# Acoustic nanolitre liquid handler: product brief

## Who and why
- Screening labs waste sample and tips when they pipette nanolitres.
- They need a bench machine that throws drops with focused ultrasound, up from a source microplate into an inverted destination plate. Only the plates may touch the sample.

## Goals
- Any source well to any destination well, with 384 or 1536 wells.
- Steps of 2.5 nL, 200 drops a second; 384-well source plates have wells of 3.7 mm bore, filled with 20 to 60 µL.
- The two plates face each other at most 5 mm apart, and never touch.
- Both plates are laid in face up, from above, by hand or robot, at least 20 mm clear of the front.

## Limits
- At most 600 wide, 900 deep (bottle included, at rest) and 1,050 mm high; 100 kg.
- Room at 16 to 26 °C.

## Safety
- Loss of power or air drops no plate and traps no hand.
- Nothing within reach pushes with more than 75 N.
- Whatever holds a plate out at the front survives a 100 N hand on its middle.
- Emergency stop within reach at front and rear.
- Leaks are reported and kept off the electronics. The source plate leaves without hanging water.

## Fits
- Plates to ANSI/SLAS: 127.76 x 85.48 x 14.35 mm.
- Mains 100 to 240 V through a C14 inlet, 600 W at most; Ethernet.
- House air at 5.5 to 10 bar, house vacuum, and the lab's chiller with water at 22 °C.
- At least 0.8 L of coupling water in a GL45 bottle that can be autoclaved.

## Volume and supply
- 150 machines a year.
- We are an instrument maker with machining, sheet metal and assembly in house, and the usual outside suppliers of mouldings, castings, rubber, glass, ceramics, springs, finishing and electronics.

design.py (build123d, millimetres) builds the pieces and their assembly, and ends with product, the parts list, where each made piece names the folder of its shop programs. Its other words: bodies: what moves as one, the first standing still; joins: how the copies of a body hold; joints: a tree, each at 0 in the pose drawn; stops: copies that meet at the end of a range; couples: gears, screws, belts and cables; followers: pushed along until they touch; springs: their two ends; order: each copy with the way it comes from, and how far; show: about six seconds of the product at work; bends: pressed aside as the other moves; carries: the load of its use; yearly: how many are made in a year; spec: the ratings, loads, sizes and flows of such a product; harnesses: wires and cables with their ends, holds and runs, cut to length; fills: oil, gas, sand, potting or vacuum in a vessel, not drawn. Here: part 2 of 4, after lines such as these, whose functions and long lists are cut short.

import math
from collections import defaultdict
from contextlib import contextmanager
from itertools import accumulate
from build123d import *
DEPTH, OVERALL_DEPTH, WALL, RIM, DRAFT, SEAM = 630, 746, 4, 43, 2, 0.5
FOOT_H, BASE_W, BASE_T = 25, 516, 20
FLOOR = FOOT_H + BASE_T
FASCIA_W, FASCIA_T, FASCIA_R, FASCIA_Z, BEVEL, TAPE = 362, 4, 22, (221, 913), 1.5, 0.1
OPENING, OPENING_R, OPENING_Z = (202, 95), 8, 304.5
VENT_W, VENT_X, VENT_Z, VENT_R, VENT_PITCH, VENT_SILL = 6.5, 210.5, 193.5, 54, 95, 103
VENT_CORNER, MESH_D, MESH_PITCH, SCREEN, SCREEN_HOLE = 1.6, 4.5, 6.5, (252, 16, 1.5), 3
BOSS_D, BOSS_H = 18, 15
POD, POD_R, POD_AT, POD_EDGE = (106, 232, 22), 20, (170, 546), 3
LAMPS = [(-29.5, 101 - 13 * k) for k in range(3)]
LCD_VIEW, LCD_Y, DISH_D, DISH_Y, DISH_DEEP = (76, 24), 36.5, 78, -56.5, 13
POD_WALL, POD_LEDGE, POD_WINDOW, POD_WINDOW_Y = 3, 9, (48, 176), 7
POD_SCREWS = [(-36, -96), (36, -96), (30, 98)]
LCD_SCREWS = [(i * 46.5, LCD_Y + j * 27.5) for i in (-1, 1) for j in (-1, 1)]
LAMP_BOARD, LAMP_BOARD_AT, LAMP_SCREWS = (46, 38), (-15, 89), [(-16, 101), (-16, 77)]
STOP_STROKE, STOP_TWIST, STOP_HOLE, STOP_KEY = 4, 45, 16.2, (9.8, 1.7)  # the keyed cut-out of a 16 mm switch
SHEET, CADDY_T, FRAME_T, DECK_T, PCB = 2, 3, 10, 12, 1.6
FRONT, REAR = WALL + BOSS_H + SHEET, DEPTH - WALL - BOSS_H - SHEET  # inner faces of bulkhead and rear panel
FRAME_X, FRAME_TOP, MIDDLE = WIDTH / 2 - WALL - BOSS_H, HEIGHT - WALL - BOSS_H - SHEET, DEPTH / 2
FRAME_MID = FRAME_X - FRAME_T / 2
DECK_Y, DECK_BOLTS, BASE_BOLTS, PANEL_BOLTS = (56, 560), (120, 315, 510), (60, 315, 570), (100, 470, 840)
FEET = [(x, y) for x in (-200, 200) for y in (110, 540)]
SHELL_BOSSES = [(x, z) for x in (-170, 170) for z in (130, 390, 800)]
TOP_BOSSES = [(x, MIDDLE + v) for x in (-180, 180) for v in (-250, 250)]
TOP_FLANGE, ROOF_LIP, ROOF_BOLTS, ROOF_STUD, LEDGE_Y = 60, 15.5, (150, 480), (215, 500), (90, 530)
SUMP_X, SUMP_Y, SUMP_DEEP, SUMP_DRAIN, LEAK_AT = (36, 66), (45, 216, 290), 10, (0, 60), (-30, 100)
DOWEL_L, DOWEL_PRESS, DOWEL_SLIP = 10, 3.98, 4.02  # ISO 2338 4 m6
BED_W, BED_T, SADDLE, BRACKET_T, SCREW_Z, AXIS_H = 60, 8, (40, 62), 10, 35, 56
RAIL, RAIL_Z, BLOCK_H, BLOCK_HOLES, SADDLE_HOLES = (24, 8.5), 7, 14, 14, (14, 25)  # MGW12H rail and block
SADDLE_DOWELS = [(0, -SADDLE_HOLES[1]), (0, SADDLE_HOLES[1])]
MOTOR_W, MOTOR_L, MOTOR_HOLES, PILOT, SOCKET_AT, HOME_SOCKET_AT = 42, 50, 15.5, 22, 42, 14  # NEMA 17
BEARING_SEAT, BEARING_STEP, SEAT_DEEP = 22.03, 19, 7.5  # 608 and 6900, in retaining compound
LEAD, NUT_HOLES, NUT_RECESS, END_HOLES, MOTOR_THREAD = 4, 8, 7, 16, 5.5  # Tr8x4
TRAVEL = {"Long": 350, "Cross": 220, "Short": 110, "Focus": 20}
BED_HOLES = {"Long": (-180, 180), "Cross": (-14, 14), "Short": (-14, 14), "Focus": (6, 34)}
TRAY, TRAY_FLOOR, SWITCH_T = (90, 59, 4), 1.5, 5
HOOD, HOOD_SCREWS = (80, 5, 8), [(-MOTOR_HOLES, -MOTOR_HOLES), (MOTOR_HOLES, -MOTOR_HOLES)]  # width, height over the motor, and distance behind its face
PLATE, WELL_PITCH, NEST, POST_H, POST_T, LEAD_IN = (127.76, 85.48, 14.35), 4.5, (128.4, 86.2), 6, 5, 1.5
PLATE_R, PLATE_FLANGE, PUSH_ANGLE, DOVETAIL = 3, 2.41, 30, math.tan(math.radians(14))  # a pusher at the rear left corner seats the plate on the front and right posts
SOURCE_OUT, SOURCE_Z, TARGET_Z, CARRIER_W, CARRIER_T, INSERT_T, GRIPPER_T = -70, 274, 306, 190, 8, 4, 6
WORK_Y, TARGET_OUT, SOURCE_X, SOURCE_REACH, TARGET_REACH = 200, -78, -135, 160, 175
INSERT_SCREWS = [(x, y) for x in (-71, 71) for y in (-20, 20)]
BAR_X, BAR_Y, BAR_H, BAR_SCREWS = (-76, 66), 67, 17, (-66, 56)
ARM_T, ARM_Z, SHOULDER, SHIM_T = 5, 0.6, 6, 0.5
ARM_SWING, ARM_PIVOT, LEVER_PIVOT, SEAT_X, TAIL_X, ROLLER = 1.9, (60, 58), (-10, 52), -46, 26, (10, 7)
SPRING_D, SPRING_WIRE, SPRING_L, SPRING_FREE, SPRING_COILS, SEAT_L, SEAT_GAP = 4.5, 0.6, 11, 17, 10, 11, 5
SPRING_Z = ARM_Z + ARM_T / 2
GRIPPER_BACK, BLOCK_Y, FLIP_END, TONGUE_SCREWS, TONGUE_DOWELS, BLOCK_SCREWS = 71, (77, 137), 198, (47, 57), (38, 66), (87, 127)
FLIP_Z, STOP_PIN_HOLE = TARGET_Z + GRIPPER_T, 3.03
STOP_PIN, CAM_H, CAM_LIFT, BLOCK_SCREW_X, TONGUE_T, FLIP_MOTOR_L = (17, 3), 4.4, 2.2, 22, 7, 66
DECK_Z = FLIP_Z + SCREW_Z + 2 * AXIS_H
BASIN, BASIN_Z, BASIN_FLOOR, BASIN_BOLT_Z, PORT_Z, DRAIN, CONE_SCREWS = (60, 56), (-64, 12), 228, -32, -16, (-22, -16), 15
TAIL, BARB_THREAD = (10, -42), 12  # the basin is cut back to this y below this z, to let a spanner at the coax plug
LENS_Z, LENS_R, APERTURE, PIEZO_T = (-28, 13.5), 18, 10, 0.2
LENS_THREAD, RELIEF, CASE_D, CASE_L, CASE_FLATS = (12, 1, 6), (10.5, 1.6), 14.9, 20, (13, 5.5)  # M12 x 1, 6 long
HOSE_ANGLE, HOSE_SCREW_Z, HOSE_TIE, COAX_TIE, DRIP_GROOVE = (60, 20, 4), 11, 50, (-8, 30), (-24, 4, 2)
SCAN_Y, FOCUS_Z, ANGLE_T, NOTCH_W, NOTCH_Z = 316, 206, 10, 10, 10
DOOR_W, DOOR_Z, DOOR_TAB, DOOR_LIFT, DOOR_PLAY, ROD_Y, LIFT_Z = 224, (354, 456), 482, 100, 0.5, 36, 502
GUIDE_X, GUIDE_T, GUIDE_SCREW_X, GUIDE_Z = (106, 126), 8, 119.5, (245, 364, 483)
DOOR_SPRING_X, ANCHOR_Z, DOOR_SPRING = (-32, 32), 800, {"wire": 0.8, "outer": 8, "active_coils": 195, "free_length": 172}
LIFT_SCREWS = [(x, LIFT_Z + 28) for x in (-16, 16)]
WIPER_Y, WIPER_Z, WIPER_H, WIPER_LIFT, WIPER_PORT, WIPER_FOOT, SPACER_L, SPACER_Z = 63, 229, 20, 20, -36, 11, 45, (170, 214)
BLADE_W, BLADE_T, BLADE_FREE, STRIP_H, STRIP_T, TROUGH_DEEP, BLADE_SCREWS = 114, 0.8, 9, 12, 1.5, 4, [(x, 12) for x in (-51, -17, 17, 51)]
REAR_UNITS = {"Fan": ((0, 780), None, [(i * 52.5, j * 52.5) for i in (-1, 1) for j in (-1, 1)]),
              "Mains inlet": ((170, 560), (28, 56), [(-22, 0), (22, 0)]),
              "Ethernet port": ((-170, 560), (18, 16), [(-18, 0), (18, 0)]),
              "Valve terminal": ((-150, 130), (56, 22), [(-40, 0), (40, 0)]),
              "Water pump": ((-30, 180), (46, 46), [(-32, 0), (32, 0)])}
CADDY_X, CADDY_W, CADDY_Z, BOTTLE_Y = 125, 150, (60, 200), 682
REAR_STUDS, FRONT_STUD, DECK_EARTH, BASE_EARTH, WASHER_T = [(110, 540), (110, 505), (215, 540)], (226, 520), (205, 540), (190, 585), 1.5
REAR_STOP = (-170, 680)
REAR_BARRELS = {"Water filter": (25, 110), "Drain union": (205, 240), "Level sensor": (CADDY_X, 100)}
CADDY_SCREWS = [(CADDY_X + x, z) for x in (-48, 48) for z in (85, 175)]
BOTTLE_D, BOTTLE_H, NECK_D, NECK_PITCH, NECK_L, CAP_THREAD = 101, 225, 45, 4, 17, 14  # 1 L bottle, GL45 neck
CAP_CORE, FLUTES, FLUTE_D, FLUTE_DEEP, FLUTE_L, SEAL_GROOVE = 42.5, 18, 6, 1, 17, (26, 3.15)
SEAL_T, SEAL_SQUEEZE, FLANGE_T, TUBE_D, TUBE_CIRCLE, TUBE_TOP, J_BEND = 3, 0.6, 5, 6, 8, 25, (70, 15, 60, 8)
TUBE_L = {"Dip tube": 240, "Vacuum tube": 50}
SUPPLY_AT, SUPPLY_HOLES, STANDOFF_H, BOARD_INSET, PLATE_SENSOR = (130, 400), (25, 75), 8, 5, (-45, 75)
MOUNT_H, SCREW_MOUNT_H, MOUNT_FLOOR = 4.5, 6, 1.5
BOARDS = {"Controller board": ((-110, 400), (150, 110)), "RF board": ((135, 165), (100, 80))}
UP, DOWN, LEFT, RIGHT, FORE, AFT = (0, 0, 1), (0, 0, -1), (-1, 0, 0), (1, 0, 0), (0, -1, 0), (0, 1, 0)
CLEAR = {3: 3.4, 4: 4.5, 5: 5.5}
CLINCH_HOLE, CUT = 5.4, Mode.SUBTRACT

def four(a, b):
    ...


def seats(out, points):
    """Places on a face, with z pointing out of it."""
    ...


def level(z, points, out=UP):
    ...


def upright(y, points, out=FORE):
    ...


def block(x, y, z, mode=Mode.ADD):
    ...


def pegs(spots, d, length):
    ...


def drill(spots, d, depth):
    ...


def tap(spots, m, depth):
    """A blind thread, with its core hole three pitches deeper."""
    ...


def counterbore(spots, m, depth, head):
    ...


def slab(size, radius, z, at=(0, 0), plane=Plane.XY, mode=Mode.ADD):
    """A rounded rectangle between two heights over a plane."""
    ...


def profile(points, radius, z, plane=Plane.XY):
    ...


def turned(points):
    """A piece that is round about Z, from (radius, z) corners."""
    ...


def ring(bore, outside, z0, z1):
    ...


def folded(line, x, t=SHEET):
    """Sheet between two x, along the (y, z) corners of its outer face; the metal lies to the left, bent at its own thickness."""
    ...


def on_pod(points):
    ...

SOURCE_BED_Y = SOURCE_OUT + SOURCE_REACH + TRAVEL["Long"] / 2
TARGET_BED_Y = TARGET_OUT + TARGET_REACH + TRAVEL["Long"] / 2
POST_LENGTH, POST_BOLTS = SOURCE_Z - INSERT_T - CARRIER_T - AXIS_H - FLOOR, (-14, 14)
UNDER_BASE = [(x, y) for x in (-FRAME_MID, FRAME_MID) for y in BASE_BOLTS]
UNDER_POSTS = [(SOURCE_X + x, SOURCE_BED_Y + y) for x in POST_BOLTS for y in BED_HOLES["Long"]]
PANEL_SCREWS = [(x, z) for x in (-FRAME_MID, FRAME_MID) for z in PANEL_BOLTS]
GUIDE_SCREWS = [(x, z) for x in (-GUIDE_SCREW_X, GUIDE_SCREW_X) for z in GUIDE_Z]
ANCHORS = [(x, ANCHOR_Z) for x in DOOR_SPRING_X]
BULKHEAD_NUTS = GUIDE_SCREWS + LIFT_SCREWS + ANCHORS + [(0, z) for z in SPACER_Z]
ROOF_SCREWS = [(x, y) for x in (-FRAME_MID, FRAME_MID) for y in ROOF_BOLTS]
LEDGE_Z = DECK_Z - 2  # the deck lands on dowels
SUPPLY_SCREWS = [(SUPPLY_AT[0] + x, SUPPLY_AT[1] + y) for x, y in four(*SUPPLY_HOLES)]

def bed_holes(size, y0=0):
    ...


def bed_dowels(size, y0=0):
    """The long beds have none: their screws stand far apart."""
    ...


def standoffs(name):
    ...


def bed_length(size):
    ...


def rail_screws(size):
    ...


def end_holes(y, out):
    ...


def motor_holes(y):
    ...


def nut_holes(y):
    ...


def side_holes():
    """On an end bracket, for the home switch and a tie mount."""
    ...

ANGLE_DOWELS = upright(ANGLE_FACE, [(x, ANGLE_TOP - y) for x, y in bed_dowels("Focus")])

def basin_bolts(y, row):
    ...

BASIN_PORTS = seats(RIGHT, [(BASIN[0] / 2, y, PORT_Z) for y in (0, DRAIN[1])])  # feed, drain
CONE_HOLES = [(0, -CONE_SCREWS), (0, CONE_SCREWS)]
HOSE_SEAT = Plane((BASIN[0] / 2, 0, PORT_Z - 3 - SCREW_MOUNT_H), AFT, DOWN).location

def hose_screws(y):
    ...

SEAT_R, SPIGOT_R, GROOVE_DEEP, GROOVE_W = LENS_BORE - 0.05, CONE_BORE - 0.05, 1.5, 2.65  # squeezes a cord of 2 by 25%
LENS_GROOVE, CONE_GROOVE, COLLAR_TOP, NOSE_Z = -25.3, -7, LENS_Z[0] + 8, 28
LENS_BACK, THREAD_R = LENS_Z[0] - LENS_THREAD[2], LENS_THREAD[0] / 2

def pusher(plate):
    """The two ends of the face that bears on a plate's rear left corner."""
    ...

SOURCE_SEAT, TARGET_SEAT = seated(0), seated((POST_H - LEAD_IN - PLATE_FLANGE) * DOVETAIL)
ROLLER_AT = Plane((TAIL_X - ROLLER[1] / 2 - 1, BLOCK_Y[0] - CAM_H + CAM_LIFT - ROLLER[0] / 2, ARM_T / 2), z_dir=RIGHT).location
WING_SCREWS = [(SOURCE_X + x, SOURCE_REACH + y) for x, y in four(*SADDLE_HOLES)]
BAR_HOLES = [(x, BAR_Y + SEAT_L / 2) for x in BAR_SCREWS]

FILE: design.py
def make_gripper_lever():
    (x, y), (a, b), (tail, roller, _) = LEVER_PIVOT, pusher(TARGET_SEAT), ROLLER_AT.position
    front, back = NEST[1] / 2 + POST_T + 1.7, GRIPPER_BACK - SEAT_L - SEAT_GAP
    with BuildPart() as p:
        profile([(a.X, a.Y), (b.X, b.Y), (b.X, front), (x - 8, front), (x - 4, y - 5.5), (x + 5, y - 5.5), (tail, y + 4), (tail, roller + 3.5), (tail - 7, roller + 3.5),
                 (tail - 7, y + 10), (x - 3, y + 6), (x - 8, back), (a.X - 6, back), (a.X - 6, a.Y)], 1.5, (0, ARM_T))
        drill(level(ARM_T, [LEVER_PIVOT]), 4, ARM_T)
        drill([ROLLER_AT], 3, 7)
    return p.part


def make_roller_stud():
    top = ROLLER[1] + 1
    with BuildPart() as p:
        add(turned([(0, -6), (1.5, -6), (1.5, 0), (3, 0), (3, 0.95), (2.5, 0.95), (2.5, top + 0.05), (3, top + 0.05), (3, top + 1), (0, top + 1)]))
        socket(top + 1, 2, 2)
    return p.part


def make_clamp_spring():
    return ring(SPRING_D - 2 * SPRING_WIRE, SPRING_D, 0, SPRING_L)


def make_shoulder_screw():
    top = SHOULDER
    with BuildPart() as p:
        add(turned([(0, -4), (1.5, -4), (1.5, 0), (1.98, 0), (1.98, top), (3.5, top), (3.5, top + 3), (0, top + 3)]))
        socket(top + 3, 2, 2)
    return p.part


def make_microplate():
    w, d, h = PLATE
    with BuildPart() as p:
        slab((w, d), PLATE_R, (0, PLATE_FLANGE))
        slab((w - 3.8, d - 3.8), 2, (PLATE_FLANGE, h))
        slab((w - 5.8, d - 5.8), 1, (0, 2.5), mode=CUT)
        drill([Pos(0, 0, h) * at for at in GridLocations(WELL_PITCH, WELL_PITCH, 24, 16)], 3.7, h - 3.4)
    return p.part


# Flip head: the flip axis is Y

FLIP_BED_Z = SCREW_Z - BED_T
CAM_AT = (TAIL_X, GRIPPER_T + SPRING_Z)
SHAFT_Y, CLIP_GROOVE, SHAFT_FLAT, CENTRE_HOLE = (34, FLIP_END - 18), (BLOCK_Y[1] + 0.1, 8, 1.1), (13, 4.5), 2.6
RACE_W, SLIP_R = 6, 4.985  # 6900: the front one is pressed on a k5 journal, the rear one slides on
SHAFT = [(8, SHAFT_Y[0]), (8, BLOCK_Y[0] - 1), (6.3, BLOCK_Y[0] - 1), (6.3, BLOCK_Y[0]), (5, BLOCK_Y[0]), (5, BLOCK_Y[0] + RACE_W),
         (SLIP_R, BLOCK_Y[0] + RACE_W), (SLIP_R, SHAFT_Y[1] - 0.5), (4.5, SHAFT_Y[1])]
CAM = [(2.6, -8), (2.98, -7), (2.98, 0), (12, 0), (12, 0.5), (3.5, CAM_H)]
SET_SCREWS = [(6, SHAFT_FLAT[1]), (22, 2)]  # along the coupling, and the flat that each bears on
BLOCK_HOLES_AT = [(x, y) for x in (-BLOCK_SCREW_X, BLOCK_SCREW_X) for y in BLOCK_SCREWS]
BLOCK_DOWELS = [(x, sum(BLOCK_Y) / 2) for x in (-BLOCK_SCREW_X, BLOCK_SCREW_X)]


def make_flip_bed():
    """Lies as an axis bed does, with z = 0 against the saddle."""
    with BuildPart() as p:
        block((-BED_W / 2, BED_W / 2), (BLOCK_Y[0], FLIP_END), (0, BED_T))
        counterbore(level(0, BLOCK_HOLES_AT, DOWN), 4, BED_T, 4.4)
        drill(level(BED_T, bed_holes("Cross", TARGET_REACH)), CLEAR[4], BED_T)
        drill(level(BED_T, bed_dowels("Cross", TARGET_REACH) + BLOCK_DOWELS), DOWEL_SLIP, BED_T)
        tap(end_holes(FLIP_END, AFT), 4, 8)
    return p.part


def make_bearing_block():
    radius, lean = math.hypot(*STOP_PIN), math.degrees(math.atan2(STOP_PIN[1], STOP_PIN[0]))
    short = math.degrees(0.25 / radius)
    with BuildPart() as p:
        block((-38, 38), BLOCK_Y, (-21, FLIP_BED_Z))
        drill(upright(BLOCK_Y[0], [(0, 0)]), BEARING_STEP, BLOCK_Y[1] - BLOCK_Y[0])
        drill(upright(BLOCK_Y[0], [(0, 0)]) + upright(BLOCK_Y[1], [(0, 0)], AFT), BEARING_SEAT, RACE_W)
        drill(upright(BLOCK_Y[0], [CAM_AT]), 6, 10)
        tap(level(FLIP_BED_Z, BLOCK_HOLES_AT), 4, 10)
        drill(level(FLIP_BED_Z, BLOCK_DOWELS), DOWEL_PRESS, 6)
        with BuildSketch(Plane.XZ.offset(-BLOCK_Y[0])):  # the ends of this groove stop the flip
            with BuildLine(mode=Mode.PRIVATE) as arc:
                CenterArc((0, 0), radius, 180 - lean + short, 180 - 2 * short)
            SlotArc(arc.edge(), 3.5)
        extrude(amount=-4.5, mode=CUT)
    return p.part


def make_flip_shaft():
    """Along Z; its tongue lies on +Y, the flat for the coupling's set screw on -Y."""
    with BuildPart() as p:
        add(turned([(0, SHAFT_Y[0]), *SHAFT, (1.5, SHAFT_Y[1]), (0, SHAFT_Y[1] - CENTRE_HOLE)]))
        add(ring(CLIP_GROOVE[1], 12, CLIP_GROOVE[0], CLIP_GROOVE[0] + CLIP_GROOVE[2]), mode=CUT)
        block((-9, 9), (-9, 0), (SHAFT_Y[0], GRIPPER_BACK + 0.5), CUT)
        block((-9, 9), (TONGUE_T, 9), (SHAFT_Y[0], GRIPPER_BACK + 0.5), CUT)
        block((-9, 9), (-9, -SHAFT_FLAT[1]), (SHAFT_Y[1] - SHAFT_FLAT[0], SHAFT_Y[1]), CUT)
        drill(upright(TONGUE_T, [(0, z) for z in TONGUE_SCREWS], AFT), CLEAR[4], TONGUE_T)
        drill(upright(TONGUE_T, [(0, z) for z in TONGUE_DOWELS], AFT), DOWEL_SLIP, TONGUE_T)
    return p.part


def make_cam():
    return turned([(0, CAM[0][1]), *CAM, (0, CAM_H)])


def make_coupling():
    with BuildPart() as p:
        add(turned([(5, 0), (12.5, 0), (12.5, 28), (2.5, 28), (2.5, 13), (5, 13)]))
        drill(upright(-12.5, [(0, z) for z, _ in SET_SCREWS]), 4, 12.5)
    return p.part


def make_flip_rotor():
    with BuildPart() as p:
        pegs([Pos(0, 0, -19.9)], 5, 19.9 + 24)
        block((-3, 3), (2, 3), (8, 24), CUT)
    return p.part


# Door, ionizers and wiper

DOOR_LINE = [(ROD_Y + 10, DOOR_TAB), (FRONT + DOOR_PLAY, DOOR_TAB), (FRONT + DOOR_PLAY, DOOR_Z[0])]
ROD_END, DOOR_SPRING_L = DOOR_TAB - LIFT_Z - 8, ANCHOR_Z - 2.5 - DOOR_TAB  # ISO 6432: the rod ends 16 + 12 from the shoulder
DOOR_PORT, THROTTLE_L = Plane((0, 7.5, 140), RIGHT, AFT).location, 24
LIFT_LINE = [(FRONT, LIFT_Z + 38), (FRONT, LIFT_Z), (ROD_Y + 14, LIFT_Z)]


def make_door():
    y = FRONT + DOOR_PLAY
    with BuildPart() as p:
        add(folded(DOOR_LINE, (-40, 40)))
        slab((DOOR_W, DOOR_Z[1] - DOOR_Z[0]), 3, (-y - SHEET, -y), (0, sum(DOOR_Z) / 2), Plane.XZ)
        drill(level(DOOR_TAB, [(0, ROD_Y)]), CLEAR[4], SHEET)
        drill(level(DOOR_TAB, [(x, ROD_Y) for x in DOOR_SPRING_X]), 3, SHEET)
    return p.part


def make_door_spring():
    """Pulls the door up to its stop; air shuts it."""
    return ring(DOOR_SPRING["outer"] - 2 * DOOR_SPRING["wire"], DOOR_SPRING["outer"], 0, DOOR_SPRING_L)


def make_spring_anchor():
    reach = ROD_Y - FRONT
    return turned([(0, -5), (2, -5), (2, 0), (4, 0), (4, reach - 5), (2.5, reach - 5), (2.5, reach + 5), (4, reach + 5), (4, reach + 7), (0, reach + 7)])


def make_door_guide():
    half = GUIDE_Z[2] - GUIDE_Z[1] + 11
    with BuildPart() as p:
        block(GUIDE_X, (0, GUIDE_T), (-half, half))
        block((0, DOOR_W / 2 + DOOR_PLAY), (0, SHEET + 2 * DOOR_PLAY), (-half, half), CUT)
        drill(upright(0, [(GUIDE_SCREW_X, z - GUIDE_Z[1]) for z in GUIDE_Z]), CLEAR[4], GUIDE_T)
    return p.part


def make_cylinder_bracket():
    with BuildPart() as p:
        add(folded(LIFT_LINE, (-24, 24)))
        drill(level(LIFT_Z + SHEET, [(0, ROD_Y)]), 12.5, SHEET)
        drill(upright(FRONT, LIFT_SCREWS), CLEAR[4], SHEET)
    return p.part


def make_door_cylinder():
    with BuildPart() as p:  # ISO 6432
        add(turned([(2.03, -12), (6, -12), (6, 0), (7.5, 0), (7.5, 150), (0, 150), (0, 28 + DOOR_LIFT), (5, 28 + DOOR_LIFT), (5, 20), (2.03, 20)]))
        drill([DOOR_PORT], 5, 5)
    return p.part


def screw_in(reach, d, length):
    """A round unit on an M5 nipple."""
    return turned([(0, -reach), (2.5, -reach), (2.5, 0), (d / 2, 0), (d / 2, length), (0, length)])


def make_throttle():
    """Its two needles meter the air in and out, to 0.15 m/s of the door either way."""
    with BuildPart() as p:
        add(screw_in(4, 9, THROTTLE_L))
        pegs(seats(RIGHT, [(-14, 0, 12)]), 7, 28)
    return p.part


def make_door_switch():
    with BuildPart() as p:
        add(ring(15, 16, -4, 4))
        block((-3, 3), (7.5, 13.5), (-11, 11))
    return p.part


def make_door_rod():
    return turned([(0, ROD_END), (2, ROD_END), (2, 20 + DOOR_LIFT), (4.97, 20 + DOOR_LIFT), (4.97, 28 + DOOR_LIFT), (0, 28 + DOOR_LIFT)])


def make_ionizer():
    with BuildPart() as p:
        pegs(seats(RIGHT, [(-GUIDE_X[0], 10, 0)]), 20, 2 * GUIDE_X[0])
        for s in (-1, 1):
            block((s * (GUIDE_X[0] - 8), s * GUIDE_X[1]), (0, 4), (-8, 8))
        drill(upright(0, [(-GUIDE_SCREW_X, 0), (GUIDE_SCREW_X, 0)]), CLEAR[4], 4)
    return p.part


WIPER_AIR_Z = (-58, -20)  # up, down
WIPER_SCREWS, WIPER_RODS = [(-6, WIPER_FOOT), (6, WIPER_FOOT)], [(-12, WIPER_FOOT), (12, WIPER_FOOT)]


def make_wiper():
    """The blade stands on its front face and gathers the water into the trough, where it is sucked off."""
    half = BLADE_W / 2 + 1
    with BuildPart() as p:
        block((-half, half), (-5, 5), (0, WIPER_H))
        block((-half, half), (5, WIPER_FOOT + 5), (0, 5))
        slab((BLADE_W - 2, 5.4), 2.6, (WIPER_H - TROUGH_DEEP, WIPER_H), mode=CUT)
        drill(level(0, [(WIPER_PORT, 0)], DOWN), 6, BARB_THREAD + 1.5)
        drill(level(0, [(WIPER_PORT, 0)], DOWN), 5, WIPER_H - TROUGH_DEEP)
        drill(level(5, WIPER_SCREWS), CLEAR[3], 5)
        drill(upright(-5, BLADE_SCREWS), 3, 10)
    return p.part


def make_strip(free, t):
    """The wiper's blade, which stands free over its top, or the strip that clamps it."""
    with BuildPart() as p:
        block((-BLADE_W / 2, BLADE_W / 2), (WIPER_H - STRIP_H, WIPER_H + free), (0, t))
        drill(level(t, BLADE_SCREWS), CLEAR[3], t)
    return p.part


def make_wiper_switch():
    with BuildPart() as p:
        block((18, 21), (WIPER_FOOT - 1.5, WIPER_FOOT + 1.5), (-62, -36))
    return p.part


def make_wiper_cylinder():
    with BuildPart() as p:
        block((-21, 21), (WIPER_FOOT - 8, WIPER_FOOT + 8), (-68, -6.5))
        drill(level(-6.5, WIPER_RODS), 4.05, 20)
        drill(level(-20, WIPER_RODS), 6, WIPER_LIFT + 6)
        drill(upright(WIPER_FOOT - 8, [(0, z - WIPER_Z) for z in SPACER_Z]), CLEAR[4], 16)
        pegs(seats(LEFT, [(-21, WIPER_FOOT, z) for z in WIPER_AIR_Z]), 8, 12)
        block((18, 21), (WIPER_FOOT - 1.5, WIPER_FOOT + 1.5), (-68, -6.5), CUT)  # the switch's slot
    return p.part


def make_wiper_rods():
    with BuildPart() as p:
        block((-20, 20), (WIPER_FOOT - 7, WIPER_FOOT + 7), (-6, 0))
        pegs(level(-26 - WIPER_LIFT, WIPER_RODS), 4, 20 + WIPER_LIFT)
        pegs(level(-26 - WIPER_LIFT, WIPER_RODS), 5.95, 6)
        drill(level(0, WIPER_SCREWS), 3, 6)
    return p.part


def make_wiper_spacer():
    with BuildPart() as p:
        block((-20, 20), (0, SPACER_L), (SPACER_Z[0] - 6, SPACER_Z[1] + 6))
        drill(upright(0, [(0, z) for z in SPACER_Z]), CLEAR[4], SPACER_L)
    return p.part


# Water bottle

BOTTLE = [(0, 0), (BOTTLE_D / 2, 0, 10), (BOTTLE_D / 2, 160, 40), (20.5, 195, 12), (20.5, BOTTLE_H - NECK_L - 2),
          (NECK_D / 2, BOTTLE_H - NECK_L), (NECK_D / 2, BOTTLE_H), (15, BOTTLE_H)]
BOTTLE_ROOM = [(15, BOTTLE_H), (15, 196, 14), (BOTTLE_D / 2 - 3, 158.5, 37), (BOTTLE_D / 2 - 3, 5, 10), (0, 5)]  # a heavy floor, for vacuum
CAP_CEILING = SEAL_T - SEAL_SQUEEZE + FLANGE_T
CAP_OUT = [(26.5, -CAP_THREAD), (27, 0.5 - CAP_THREAD), (27, CAP_CEILING + 3), (26, CAP_CEILING + 4)]
FLUTE_R = CAP_OUT[1][0] - FLUTE_DEEP + FLUTE_D / 2
CADDY_LINE = [(OVERALL_DEPTH, CADDY_Z[1]), (REAR + SHEET, CADDY_Z[1]), (REAR + SHEET, CADDY_Z[0]), (OVERALL_DEPTH, CADDY_Z[0])]
STOPPER = [(13, -8), (14, -6), (14, 0), (20, 0), (20, FLANGE_T)]
TUBES = [(TUBE_CIRCLE * math.cos(math.radians(a)), TUBE_CIRCLE * math.sin(math.radians(a))) for a in (120, 240, 0)]  # dip, vacuum, J


def make_bottle():
    corners = BOTTLE + BOTTLE_ROOM[1:]
    with BuildPart() as p:
        with BuildSketch(Plane.XZ) as section:
            Polygon(*[c[:2] for c in corners], align=None)
            for r, z, radius in (c for c in corners if len(c) == 3):
                fillet(section.vertices().sort_by_distance((r, z, 0))[0], radius)
        revolve(axis=Axis.Z)
    return p.part


def make_bottle_cap():
    """GL45; z = 0 at the bottle's rim."""
    top = CAP_OUT[-1][1]
    with BuildPart() as p:
        add(turned([*CAP_OUT, (16, top), (16, CAP_CEILING), (NECK_D / 2 + 0.3, CAP_CEILING), (NECK_D / 2 + 0.3, 0), (NECK_D / 2, 0), (NECK_D / 2, -CAP_THREAD)]))
        drill([Pos(0, 0, top) * at for at in PolarLocations(FLUTE_R, FLUTES, 10)], FLUTE_D, FLUTE_L)
    return p.part


def make_stopper():
    with BuildPart() as p:
        add(turned([(0, STOPPER[0][1]), *STOPPER, (0, FLANGE_T)]))
        add(ring(SEAL_GROOVE[0], 30, -SEAL_GROOVE[1], 0), mode=CUT)  # keeps the seal
        drill(level(FLANGE_T, TUBES), TUBE_D + 0.1, 20)
    return p.part


def make_bottle_seal():
    return ring(SEAL_GROOVE[0], 40, 0, SEAL_T)


def make_tube(name):
    return ring(TUBE_D - 2, TUBE_D, -TUBE_L[name], 0)


def make_j_tube():
    straight, radius, angle, end = J_BEND
    with BuildPart() as p:
        with BuildLine(Plane.XZ):
            Line((0, 0), (0, -straight))
            bend = CenterArc((-radius, -straight), radius, 0, -angle)
            Line(bend @ 1, bend @ 1 + bend % 1 * end)
        with BuildSketch():
            Circle(TUBE_D / 2)
            Circle(TUBE_D / 2 - 1, mode=CUT)
        sweep()
    return p.part


def make_caddy():
    back, high = CADDY_LINE[1]
    with BuildPart() as p:
        add(folded(CADDY_LINE, (CADDY_X - CADDY_W / 2, CADDY_X + CADDY_W / 2), CADDY_T))
        fillet(p.edges().filter_by(Axis.Z).group_by(Axis.Y)[-1], 30)
        drill(level(high, [(CADDY_X, BOTTLE_Y)]), BOTTLE_D + 2, CADDY_T)
        drill(upright(back, CADDY_SCREWS), CLEAR[4], CADDY_T)
        drill(upright(back, [REAR_BARRELS["Level sensor"]]), 30, CADDY_T)
    return p.part


# Bought units on the rear panel: its inner face lies at z = 0, and they hang on +Z

def make_rear_unit(name, size, reach):
    _, window, screws = REAR_UNITS[name]
    with BuildPart() as p:
        slab(size[:2], 3, (0, size[2]))
        slab((window[0] - 1, window[1] - 1), 2, (-reach, 0))
        drill(level(0, screws, DOWN), 4, 8)
    return p.part


def make_fan():
    with BuildPart() as p:
        slab((120, 120), 3, (0, 25))
        drill(level(25, REAR_UNITS["Fan"][2]), 4.3, 25)
        add(ring(44, 114, 0, 25), mode=CUT)
        with PolarLocations(39, 7):
            with Locations(Pos(0, 0, 12.5) * Rot(40, 0, 0)):
                Box(38, 24, 1.5)
    return p.part


def make_mains_inlet():
    with BuildPart() as p:
        add(make_rear_unit("Mains inlet", (54, 62, 32), 5))
        slab((24.5, 16.5), 3, (-5, 12), (0, -16), mode=CUT)  # IEC 60320 C14
        for x, y, z in ((-7, -18, -3), (7, -18, -3), (0, -14, -5)):
            block((x - 1, x + 1), (y - 2, y + 2), (z, 12))
        block((-10, 10), (10, 23), (-8, -5))
    return p.part


def make_ethernet_port():
    with BuildPart() as p:
        add(make_rear_unit("Ethernet port", (46, 24, 40), 3))
        block((-6, 6), (-4, 4), (-3, 12), CUT)  # RJ45
    return p.part


VALVE_PORTS, PUMP_PORTS = (-32, -16, 0, 16, 32), (-10, 10)
SUPPLY_PORTS = (-18, 0, 18)  # air in, vacuum in, and that vacuum on to the bottle
GAUGE_PORTS = [Plane((x, 25, 20), RIGHT, AFT).location for x in (-20, 20)]  # air, and the bottle's vacuum
PROBE_PORT, GAUGE_L = Plane((0, 15, 25), RIGHT, AFT).location, 22


def make_valve_terminal():
    with BuildPart() as p:
        add(make_rear_unit("Valve terminal", (92, 50, 40), 4))
        pegs(level(40, [(x, 0) for x in VALVE_PORTS]), 9, 8)
        pegs(level(-4, [(x, 0) for x in SUPPLY_PORTS], DOWN), 11, 14)
        drill(GAUGE_PORTS, 5, 5)
    return p.part


def make_water_pump():
    with BuildPart() as p:
        add(make_rear_unit("Water pump", (74, 52, 10), 28))
        pegs([Pos(0, 0, 10)], 36, 45)
        pegs(level(-28, [(x, 10) for x in PUMP_PORTS], DOWN), 6, 12)
    return p.part


def make_water_filter():
    with BuildPart() as p:
        add(turned([(2, -24), (5, -24), (5, -12), (6, -12), (6, 0), (15, 0), (15, 50), (2.6, 54), (2.6, 64), (2, 64)]))
        drill([PROBE_PORT], 5, 14)
    return p.part


def make_drain_union():
    with BuildPart() as p:
        add(turned([(1.5, -24), (3, -24), (3, -12), (6, -12), (6, 0), (9, 0), (9, 16), (2.4, 16), (2.4, 27), (1.5, 27)]))
        pegs(seats(LEFT, [(-8, 0, 10)]), 4.8, 12)
        drill(seats(LEFT, [(-20, 0, 10)]), 3, 20)
    return p.part


def make_barrel_sensor(reach):
    return turned([(0, -reach), (6, -reach), (6, 0), (9, 0), (9, 4), (6, 4), (6, 30), (0, 30)])


def make_power_supply():
    with BuildPart() as p:
        block((-57.5, 57.5), (-107.5, 107.5), (0, 30))
        drill(level(0, four(*SUPPLY_HOLES), DOWN), 4, 5)
    return p.part


def make_tie_mount():
    with BuildPart() as p:
        block((-6.5, 6.5), (-6.5, 6.5), (0, 1.5))
        block((-4, 4), (-4, 4), (1.5, MOUNT_H))
        block((-2, 2), (-4, 4), (1.5, 3.2), CUT)
    return p.part


def make_screw_mount():
    with BuildPart() as p:
        block((-6.5, 6.5), (-4, 4), (0, SCREW_MOUNT_H))
        block((-2, 2), (-4, 4), (3.3, 4.8), CUT)
        counterbore([Pos(0, 0, SCREW_MOUNT_H)], 3, SCREW_MOUNT_H, SCREW_MOUNT_H - MOUNT_FLOOR)
    return p.part


# Fasteners

def socket(top, flats, depth):
    with BuildSketch(Plane.XY.offset(top)) as hexagon:
        RegularPolygon(flats / 2, 6, major_radius=False)
    extrude(hexagon.sketch, -depth, mode=CUT)


def make_screw(name):
    standard, size = name.split()
    d, length = map(float, size.lstrip("M").split("x"))
    r = d / 2
    head = {"ISO4762": [(r, 0), (0.75 * d + 0.5, 0), (0.75 * d + 0.5, d)],
            "ISO7380": [(r, 0), (0.95 * d, 0), (0.95 * d, 0.1 * d), (0.72 * d, 0.38 * d), (0.4 * d, 0.55 * d)],
            "ISO10642": [(r, -0.62 * d), (1.12 * d, 0)],
            "ISO4026": [(r, 0)],
            "TAPPING": [(r, 0), (0.96 * d, 0), (0.96 * d, 0.4 * d), (0.55 * d, 0.8 * d)]}[standard]
    with BuildPart() as p:
        add(turned([(0, -length), (r, -length), *head, (0, head[-1][1])]))
        socket(head[-1][1], d - 1 if standard == "ISO4762" else d / 2 + 0.5 * (d < 6), 0.4 * d)
    return p.part


def make_nut(d, flats, height):
    with BuildPart() as p:
        with BuildSketch():
            RegularPolygon(flats / 2, 6, major_radius=False)
            Circle(d / 2, mode=CUT)
        extrude(amount=height)
    return p.part


def make_clinch_nut():
    return turned([(2, -0.9), (CLINCH_HOLE / 2, -0.9), (CLINCH_HOLE / 2, 0), (3.95, 0), (3.95, 2), (2, 2)])


def make_earth_stud():
    return turned([(0, 0), (2, 0), (2, 11.5), (1.5, 12), (0, 12)])


def make_standoff():
    with BuildPart() as p:
        add(make_nut(3, 5.5, STANDOFF_H))
        pegs([Pos(0, 0, -6)], 3, 8)
    return p.part


def make_pin(d, length):
    return turned([(0, 0), (d / 2, 0), (d / 2, length), (0, length)])


def make_e_clip():
    with BuildPart() as p:
        add(ring(8, 16, 0, 1))
        block((-3.3, 3.3), (0, 9), (0, 1), CUT)
    return p.part


# Where each copy stands, on which body, and at which step it is fitted
# Screws on the stages, shoulder screws and set screws go in with threadlocker

places, bodies, order = defaultdict(list), defaultdict(list, frame=[]), [[]]
joins, joints, stops, couples, fitted = [], [], [], [], {}


def way(at, direction=UP):
    return [round(v, 6) for v in (at * Pos(direction)).position - at.position]


def point(at, xyz=(0, 0, 0)):
    return [round(v, 4) for v in (at * Pos(xyz)).position]


def place(name, at, body="frame"):
    places[name].append(at)
    bodies[body].append(f"{name}-{len(places[name])}")
    return bodies[body][-1]


def step(copies, direction, travel):
    order[-1].append({"put": list(copies), "from": list(direction), "travel": travel})
    fitted.update({copy: (order[-1], order[-1][-1]) for copy in copies})
    return copies


def put(name, spots, body="frame", direction=None, travel=40, join=None):
    """Fits one copy or a row of them, along their own Z unless told; join is (to which copy, how)."""
    spots = spots if isinstance(spots, list) else [spots]
    copies = step([place(name, at, body) for at in spots], direction or way(spots[0]), travel)
    if join:
        joins.extend([copy, *join] for copy in copies)
    return copies[0] if len(copies) == 1 else copies


def screws(name, at, spots, body="frame"):
    return put(name, [at * s for s in spots], body, travel=float(name.split("x")[-1]) + 8)


def unit(fixed, moving, direction, travel=40):
    """The two parts of one bought unit, each (name, place, body)."""
    return step([place(*fixed), place(*moving)], direction, travel)


@contextmanager
def group(name, direction, travel):
    order.append([])
    yield
    built = order.pop()
    order[-1].append({"group": name, "steps": built})
    step(["@" + name], direction, travel)


def joint(name, kind, on, at, axis, span=None, **more):
    joints.append({"name": name, "type": kind, "on": on, "moves": name, "at": at, "axis": list(axis), **({"range": span} if span else {}), **more})


def ends(name, span, low, high):
    stops.extend({"joint": name, "at": at, "between": pair} for at, pair in zip(span, (low, high)))


def turns(**moves):
    """The angles of the lead screws that move their axes by so many mm."""
    return {f"{name} screw": mm * 360 / LEAD for name, mm in moves.items()}


def dowels(at, spots, host, body="frame"):
    """Pressed in to half their length."""
    put("Dowel", [at * s * Pos(0, 0, -DOWEL_L / 2) for s in spots], body, travel=12, join=(host, "press"))


def bearing(size, at, body, turning, housing, direction, travel=40):
    """Its outer ring is bedded in retaining compound; returns the inner ring."""
    outer, inner = unit((f"Bearing {size} outer", at, body), (f"Bearing {size} inner", at, turning), direction, travel)
    joins.append([outer, housing, "glue"])
    return inner


def drive(motor, rotor, at, body, turning, travel):
    """A motor on its end bracket, screwed to the end of a bed; at lies on that end."""
    face = at * Plane((0, BRACKET_T, SCREW_Z), RIGHT, FORE).location
    with group(turning + " drive", way(at, AFT), travel):
        bracket = put("End bracket", at, body)
        stator, shaft = unit((motor, face, body), (rotor, face, turning), way(at, AFT), travel)
        screws("ISO4762 M3x10", at, motor_holes(3.2), body)
    screws("ISO4762 M4x16", at, end_holes(BRACKET_T, AFT), body)
    motors[turning.split()[0]], brackets[turning.split()[0]] = stator, bracket
    return bracket, stator, shaft


def axis(name, size, at, on, saddle_y=0, travel=70):
    """Builds one linear axis on the bench and bolts it down; returns the place of its saddle."""
    half, ride, screw = bed_length(size) / 2, at * Pos(0, saddle_y, 0), name + " screw"
    with group(name, way(at), travel):
        put(f"{size} bed", at, on)
        unit((f"{size} rail", at * Pos(0, 0, RAIL_Z), on), ("Runner block", ride * Pos(0, 0, RAIL_Z), name), way(at))
        screws("ISO4762 M4x10", at, level(4.4, rail_screws(size), DOWN), on)
        with group(name + " saddle", way(at), 40):
            saddle = put("Saddle", ride, name)
            dowels(ride, level(AXIS_H, SADDLE_DOWELS), saddle, name)
            nut = put("Lead nut", ride * Plane((0, SADDLE[1] / 2 - NUT_RECESS, SCREW_Z), RIGHT, AFT).location, name)
            screws("ISO4762 M3x10", ride, nut_holes(SADDLE[1] / 2 - NUT_RECESS + 3.5), name)
        screws("ISO4762 M3x30", ride, level(AXIS_H - 8, four(BLOCK_HOLES, BLOCK_HOLES)), name)
        near, stator, shaft = drive("Axis motor", f"{size} lead screw", at * Pos(0, half, 0), on, screw, 2 * half + 30)
        end = at * Pos(0, -half, 0) * Rot(0, 0, 180)
        far = put("End bracket", end, on, way(end, AFT))
        inner = bearing(608, end * upright(BRACKET_T - SEAT_DEEP, [(0, SCREW_Z)], AFT)[0], on, screw, far, way(end, AFT))  # the longer screws float in it as they warm
        if name == "focus":
            joins.append([inner, shaft, "glue"])
            put("Drip tray", end * Plane((0, BRACKET_T, 0), LEFT, AFT).location, on)
            screws("ISO7380 M4x20", end, end_holes(BRACKET_T + TRAY_FLOOR, AFT), on)
        else:
            screws("ISO4762 M4x16", end, end_holes(BRACKET_T, AFT), on)
    screws("ISO4762 M4x16", at, level(BED_T, bed_holes(size)), on)
    side = at * Pos(0, half, 0) * side_holes()[0]
    homes[name] = put("Home switch", side, on, travel=10)
    screws("ISO4762 M3x10", side, [Pos(0, 0, SWITCH_T)], on)
    if name in ("scan_y", "scan_x", "source"):  # their drivers lie below the water
        face = places["Axis motor"][-1]
        put("Drip hood", face, on, way(face, DOWN), 60)
        screws("ISO7380 M3x6", face, level(-MOTOR_L - SHEET, HOOD_SCREWS, DOWN), on)
    span = [-TRAVEL[size] / 2 - saddle_y, TRAVEL[size] / 2 - saddle_y]
    joint(screw, "hinge", on, point(at, (0, 0, SCREW_Z)), way(at, FORE), [mm * 360 / LEAD for mm in span], holds_by=[stator, shaft])
    joint(name, "slide", on, point(ride, (0, 0, RAIL_Z + RAIL[1])), way(at, AFT), span)
    couples.append({"follows": name, "drive": screw, "ratio": LEAD / 360, "starts": 2, "between": [nut, shaft]})
    ends(name, span, [saddle, far], [saddle, near])
    return ride


@contextmanager
def sprung(name, at, pivot, seat, on):
    """A clamp arm on its shoulder screw, with the spring and the set screw that sets its force."""
    put("Shim", at * Pos(*pivot, 0), on)
    with group(name, way(at), 40):
        yield at * Pos(0, 0, ARM_Z)
    put("Shoulder screw", at * Pos(*pivot, 0), on)
    line = at * upright(seat[1] - SEAT_GAP, [(seat[0], SPRING_Z)], AFT)[0]
    spring = put("Clamp spring", line, on)
    put("ISO4026 M6x5", line * Pos(0, 0, SEAT_GAP + SEAT_L), on)
    springs.append({"copy": spring, "from": [name, point(line)], "to": [on, point(line, (0, 0, SPRING_L))]})


def stop_button(name, at):
    put("Legend ring", at * Pos(0, 0, -0.5))
    pair = unit(("Stop switch", at, "frame"), ("Stop button", at, name), way(at), 60)
    put("Nut M16", at * Pos(0, 0, -2.5) * Rot(180, 0, 0), travel=45)
    joint(name, "turn-slide", "frame", point(at), way(at, DOWN), {"slide": [0, STOP_STROKE], "turn": [0, STOP_TWIST]}, holds_by=pair)  # it turns only to unlatch


def earth_stud(at, sheet):
    """Returns the washer, on which the lug lies."""
    put("Earth stud", at * Pos(0, 0, -SHEET), direction=way(at, DOWN), join=(sheet, "press"))
    washer = put("Lock washer", at)
    put("Nut M4", at * Pos(0, 0, WASHER_T))
    return washer


def earth_screw(at):
    washer = put("Lock washer", at)
    screws("ISO7380 M4x8", at, [Pos(0, 0, WASHER_T)])
    return washer


motors, brackets, homes, springs, HOME = {}, {}, {}, [], Pos()
SLANT = Vector(-DOVETAIL, DOVETAIL, 1).normalized()  # the way out from under the gripper's posts; a hand follows it for the first 2 mm only
SOURCE_IN = turns(source=WORK_Y - SOURCE_OUT)
TARGET_LOADING = {**SOURCE_IN, **turns(target_y=TARGET_OUT - WORK_Y)}

# The bare frame is screwed together lying on its back, and then stood on its mounts
base = put("Base", Pos(0, 0, FOOT_H))
put("Post", level(FLOOR, [(SOURCE_X, SOURCE_BED_Y + y) for y in BED_HOLES["Long"]]))
for s in (-1, 1):
    dowels(HOME, seats((-s, 0, 0), [(s * (FRAME_X - FRAME_T), y, LEDGE_Z) for y in LEDGE_Y]), put("Side frame", Pos(s * FRAME_MID, 0, 0), travel=300))
screws("ISO4762 M5x20", HOME, level(FOOT_H + 10, UNDER_POSTS + UNDER_BASE, DOWN))
put("Mount", level(FOOT_H, FEET), direction=DOWN)
base_bond = earth_screw(Pos(*BASE_EARTH, FLOOR))
put("Leak sensor", Pos(*LEAK_AT, FLOOR - SUMP_DEEP))
screws("ISO4762 M3x10", HOME, level(FLOOR - SUMP_DEEP + SWITCH_T, [LEAK_AT]))

# Transducer stage
dowels(HOME, level(FLOOR, bed_dowels("Short", SCAN_Y)), base)
axis("scan_y", "Short", Pos(0, SCAN_Y, FLOOR), "frame")
axis("scan_x", "Short", Pos(0, SCAN_Y, FLOOR + AXIS_H) * Rot(0, 0, -90), "scan_y")
angle = Pos(0, SCAN_Y, FLOOR + 2 * AXIS_H)
dowels(angle, ANGLE_DOWELS, put("Focus angle", angle, "scan_x"), "scan_x")
screws("ISO4762 M4x16", angle, level(BED_T, four(*SADDLE_HOLES[::-1])), "scan_x")
axis("focus", "Focus", Plane((0, WORK_Y + BASIN[1] / 2 + AXIS_H, FOCUS_Z), LEFT, FORE).location, "scan_x", TRAVEL["Focus"] / 2, 100)
HEAD = Pos(0, WORK_Y, BASIN_FLOOR)
with group("head", FORE, 80):
    put("Basin", HEAD, "focus")
    with group("transducer", UP, 80):
        lens = put("Lens", HEAD, "focus")
        put("Piezo disc", HEAD * Pos(0, 0, LENS_BACK - PIEZO_T), "focus", DOWN, join=(lens, "glue"))  # silver epoxy
        put("Transducer case", HEAD * Pos(0, 0, LENS_Z[0]), "focus", DOWN)  # screwed tight: the return to the coax's screen
        put("Coax jack", HEAD * Pos(0, 0, LENS_Z[0] - CASE_L), "focus", DOWN)
        put("Lens O-ring", HEAD * Pos(0, 0, LENS_GROOVE + GROOVE_W / 2), "focus", UP, 50)
    with group("nose", UP, 50):
        put("Nose cone", HEAD, "focus")
        put("Cone O-ring", HEAD * Pos(0, 0, CONE_GROOVE + GROOVE_W / 2), "focus", DOWN)
    screws("ISO4762 M3x10", HEAD, level(3, CONE_HOLES), "focus")
    put("Hose barb", [HEAD * s for s in BASIN_PORTS], "focus")
    put("Hose bracket", HEAD * HOSE_SEAT, "focus", RIGHT)
    screws("ISO4762 M3x10", HEAD * HOSE_SEAT, hose_screws(HOSE_ANGLE[2]), "focus")
screws("ISO4762 M4x50", HEAD, basin_bolts(14 - BASIN[1] / 2, 1), "focus")
screws("ISO4762 M4x25", HEAD, basin_bolts(TAIL[0], -1), "focus")

# Source stage
axis("source", "Long", Pos(SOURCE_X, SOURCE_BED_Y, FLOOR + POST_LENGTH), "frame", -TRAVEL["Long"] / 2)
SOURCE = Pos(0, SOURCE_OUT, SOURCE_Z)
with group("carrier", UP, 60):
    put("Source carrier", SOURCE * Pos(0, 0, -INSERT_T - CARRIER_T), "source")
    put("Source insert", SOURCE, "source")
    screws("ISO7380 M3x10", SOURCE, level(0, INSERT_SCREWS), "source")
    put("Spring bar", SOURCE * Pos(0, 0, -INSERT_T), "source")
    screws("ISO4762 M3x20", SOURCE, level(BAR_H - INSERT_T - 3.5, BAR_HOLES), "source")
    with sprung("arm", SOURCE, ARM_PIVOT, (0, BAR_Y), "source") as at:
        put("Gripper arm", at, "arm")
screws("ISO4762 M4x16", SOURCE, level(-INSERT_T, WING_SCREWS), "source")

TARGET, FLIP = Pos(0, WORK_Y, TARGET_Z) * Rot(0, 180, 0), Pos(0, WORK_Y, FLIP_Z)
with group("deck", UP, 650):
    put("Deck", Pos(0, 0, DECK_Z))
    deck_bond = earth_screw(Pos(*DECK_EARTH, DECK_Z + DECK_T))
    put("Power supply", Pos(*SUPPLY_AT, DECK_Z + DECK_T))
    screws("ISO4762 M4x16", HOME, level(DECK_Z, SUPPLY_SCREWS, DOWN))
    put("Plate sensor", Pos(*PLATE_SENSOR, DECK_Z + DECK_T))  # gauges the height of either plate as it comes in
    put("Nut M12", level(DECK_Z, [PLATE_SENSOR], DOWN))
    axis("target_y", "Long", Plane((0, TARGET_BED_Y, DECK_Z), LEFT, DOWN).location, "frame", WORK_Y + TARGET_REACH - TARGET_BED_Y)
    axis("target_x", "Cross", Plane((0, WORK_Y + TARGET_REACH, DECK_Z - AXIS_H), AFT, DOWN).location, "target_y")
    hung = Plane((0, WORK_Y, FLIP_Z + SCREW_Z), LEFT, DOWN).location
    with group("flip head", DOWN, 70):
        put("Flip bed", hung, "target_x")
        housing = put("Bearing block", FLIP, "target_x", DOWN)
        dowels(FLIP, level(FLIP_BED_Z, BLOCK_DOWELS), housing, "target_x")
        screws("ISO4762 M4x12", hung, level(4.4, BLOCK_HOLES_AT, DOWN), "target_x")
        put("Cam", FLIP * upright(BLOCK_Y[0], [CAM_AT])[0], "target_x", join=(housing, "glue"))  # retaining compound
        spindle = FLIP * Plane((0, 0, 0), LEFT, AFT).location
        with group("gripper", FORE, 150):
            gripper = put("Destination gripper", TARGET, "flip")
            put("Stop pin", TARGET * upright(GRIPPER_BACK - 8, [(-STOP_PIN[0], STOP_PIN[1] - GRIPPER_T)], AFT)[0], "flip", join=(gripper, "glue"))  # retaining compound
            dowels(FLIP, level(0, [(0, y) for y in TONGUE_DOWELS]), gripper, "flip")
            with group("spindle", UP, 40):
                shaft = put("Flip shaft", spindle, "flip")
                joins.append([bearing(6900, spindle * Pos(0, 0, BLOCK_Y[0]), "target_x", "flip", housing, AFT, 110), shaft, "press"])
            screws("ISO4762 M4x12", FLIP, level(TONGUE_T, [(0, y) for y in TONGUE_SCREWS]), "flip")
            put("Destination plate", TARGET * Pos(TARGET_SEAT), "target plate", way(TARGET, SLANT))  # the user lays it in, with the gripper out and upright
            with sprung("lever", TARGET, LEVER_PIVOT, (SEAT_X, GRIPPER_BACK - SEAT_L), "flip") as at:
                put("Gripper lever", at, "lever")
                ROLL = at * ROLLER_AT
                unit(("Roller stud", ROLL, "lever"), ("Roller", ROLL, "roller"), way(ROLL), 15)
        bearing(6900, spindle * Pos(0, 0, BLOCK_Y[1] - RACE_W), "target_x", "flip", housing, AFT, 55)
        put("E-clip", spindle * Pos(0, 0, CLIP_GROOVE[0]), "flip", UP, 12)
        hub = spindle * Pos(0, 0, SHAFT_Y[1] - 12)
        put("Coupling", hub, "flip")
        _, flip_motor, flip_rotor = drive("Flip motor", "Flip rotor", hung * Pos(0, FLIP_END, 0), "target_x", "flip", 50)
        put("ISO4026 M4x8", [hub * upright(-flat - 8, [(0, z)])[0] for z, flat in SET_SCREWS], "flip")
    screws("ISO4762 M4x16", hung, level(BED_T, bed_holes("Cross", TARGET_REACH)), "target_x")

for s in (-1, 1):
    screws("ISO4762 M5x20", HOME, seats((s, 0, 0), [(s * FRAME_X, y, DECK_Z + DECK_T / 2) for y in DECK_BOLTS]))
for name, (at, _) in BOARDS.items():
    put("Standoff", level(DECK_Z + DECK_T, standoffs(name)))
    put(name, Pos(*at, DECK_Z + DECK_T + STANDOFF_H))
    screws("ISO7380 M3x6", HOME, level(DECK_Z + DECK_T + STANDOFF_H + PCB, standoffs(name)))

# Bulkhead with door, ionizers and wiper
LIFT, WIPER = Pos(0, ROD_Y, LIFT_Z + SHEET), Pos(0, WIPER_Y, WIPER_Z)
with group("bulkhead", FORE, 230):
    bulkhead = put("Bulkhead", HOME)
    put("Clinch nut", upright(FRONT - SHEET, BULKHEAD_NUTS), join=(bulkhead, "press"))
    put("Clinch nut", level(FRAME_TOP - SHEET, TOP_BOSSES[::2], DOWN), join=(bulkhead, "press"))
    front_bond = earth_stud(*upright(FRONT, [FRONT_STUD], AFT), bulkhead)
    put("Door", HOME, "door", AFT)
    put("Door guide", [Pos(0, FRONT, GUIDE_Z[1]) * Rot(0, turn, 0) for turn in (180, 0)], direction=AFT)
    put("Ionizer bar", [Pos(0, FRONT + GUIDE_T, z) for z in GUIDE_Z[:2]], direction=AFT)
    screws("ISO4762 M4x16", HOME, upright(FRONT + GUIDE_T + 4, [s for s in GUIDE_SCREWS if s[1] < GUIDE_Z[2]], AFT))
    screws("ISO4762 M4x12", HOME, upright(FRONT + GUIDE_T, GUIDE_SCREWS[2::3], AFT))
    with group("door lift", UP, 60):
        put("Cylinder bracket", HOME)
        unit(("Door cylinder", LIFT, "frame"), ("Door rod", LIFT, "door"), UP, 60)
        put("Door switch", [LIFT * Pos(0, 0, 24 + z) for z in (DOOR_LIFT, 0)], travel=140, join=("Door cylinder-1", "clamp"))  # open, shut
        put("Throttle", LIFT * DOOR_PORT)
        put("Nut M12", LIFT * Pos(0, 0, -SHEET) * Rot(180, 0, 0))
        put("Nut M4", Pos(0, ROD_Y, DOOR_TAB), "door", DOWN)
    screws("ISO7380 M4x8", HOME, upright(FRONT + SHEET, LIFT_SCREWS, AFT))
    put("Nut M4", Pos(0, ROD_Y, DOOR_TAB - SHEET) * Rot(180, 0, 0), "door")
    put("Spring anchor", upright(FRONT, ANCHORS, AFT))
    for x in DOOR_SPRING_X:
        springs.append({"copy": put("Door spring", Pos(x, ROD_Y, DOOR_TAB), direction=AFT), "from": ["door", [x, ROD_Y, DOOR_TAB]], "to": ["frame", [x, ROD_Y, DOOR_TAB + DOOR_SPRING_L]]})
    put("Wiper spacer", Pos(0, FRONT, 0), direction=AFT)
    with group("wiper", AFT, 60):
        unit(("Wiper cylinder", WIPER, "frame"), ("Wiper rods", WIPER, "wiper"), UP)
        put("Wiper switch", WIPER, direction=RIGHT, join=("Wiper cylinder-1", "clamp"))  # says that the wiper is down
        put("Wiper", WIPER, "wiper")
        screws("ISO4762 M3x10", WIPER, level(5, WIPER_SCREWS), "wiper")
        put("Hose barb", WIPER * level(0, [(WIPER_PORT, 0)], DOWN)[0], "wiper")
        front = WIPER * Plane.XZ.offset(5).location
        put("Wiper blade", front, "wiper")  # raised, it stands 1.5 above the plate's underside, and bends
        put("Blade strip", front * Pos(0, 0, BLADE_T), "wiper")
        screws("ISO7380 M3x10", front, level(BLADE_T + STRIP_T, BLADE_SCREWS), "wiper")
    screws("ISO4762 M4x65", HOME, upright(FRONT + SPACER_L + 16, [(0, z) for z in SPACER_Z], AFT))
screws("ISO7380 M5x12", HOME, upright(FRONT - SHEET, PANEL_SCREWS))
with group("roof", UP, 40):
    roof_bond = earth_stud(*level(FRAME_TOP, [ROOF_STUD], DOWN), put("Roof", HOME))
screws("ISO7380 M4x8", HOME, level(FRAME_TOP + SHEET, ROOF_SCREWS))

# Front shell with fascia and pod
FACE = Plane.XZ.location
PODS = FACE * Pos(*POD_AT, 0)
STOP = PODS * Pos(0, DISH_Y, POD[2] - DISH_DEEP + 0.5)
with group("front", FORE, 230):
    shell = put("Front shell", HOME)
    for at in upright(WALL, SHELL_BOSSES, AFT):
        put("Insert", at * Pos(0, 0, BOSS_H), join=(put("Boss", at, join=(shell, "glue")), "press"))  # inserts are knurled and melted in
    put("Throat", FACE * Pos(0, OPENING_Z, -WALL - BOSS_H), direction=AFT, join=(shell, "glue"))
    put("Vent screen", FACE * Pos(0, VENT_Z, -WALL - SCREEN[2]), direction=AFT, join=(shell, "glue"))
    put("Fascia", FACE * Pos(0, 0, TAPE), join=(shell, "glue"))
    with group("pod", FORE, 60):
        pod = put("Pod", PODS)
        put("Insert", [PODS * s for s in level(0, POD_SCREWS, DOWN)], join=(pod, "press"))  # knurled and melted in
        for name, at in zip(("Power lens", "Lamp lens", "Lamp lens"), level(POD[2], LAMPS)):
            put(name, PODS * at, join=(pod, "glue"))
        put("Display", PODS * Pos(0, LCD_Y, POD_LEDGE), direction=AFT)
        put("Lamp board", PODS * Pos(*LAMP_BOARD_AT, POD_LEDGE) * Rot(0, 180, 0))
        screws("TAPPING 2.9x9.5", PODS, level(POD_LEDGE - PCB, LCD_SCREWS + LAMP_SCREWS, DOWN))
        put("Dish", PODS * Pos(0, DISH_Y, POD[2]), join=(pod, "glue"))
        stop_button("stop", STOP)
    screws("ISO7380 M4x10", HOME, upright(WALL, on_pod(POD_SCREWS), AFT))
for s in (-1, 1):  # reached through the side frames
    row = [place("ISO7380 M4x8", at) for at in upright(FRONT, [(x, z) for x, z in SHELL_BOSSES if x * s > 0], AFT)]
    order[-1].append({"put": row, "path": [[0, 100, 0], [s * 150, 0, 0]]})

SECOND_STOP = Plane((REAR_STOP[0], REAR + SHEET + 0.5, REAR_STOP[1]), RIGHT, AFT).location
REARS = {name: FACE * Pos(*at, -REAR) for name, at in [(n, u[0]) for n, u in REAR_UNITS.items()] + list(REAR_BARRELS.items())}
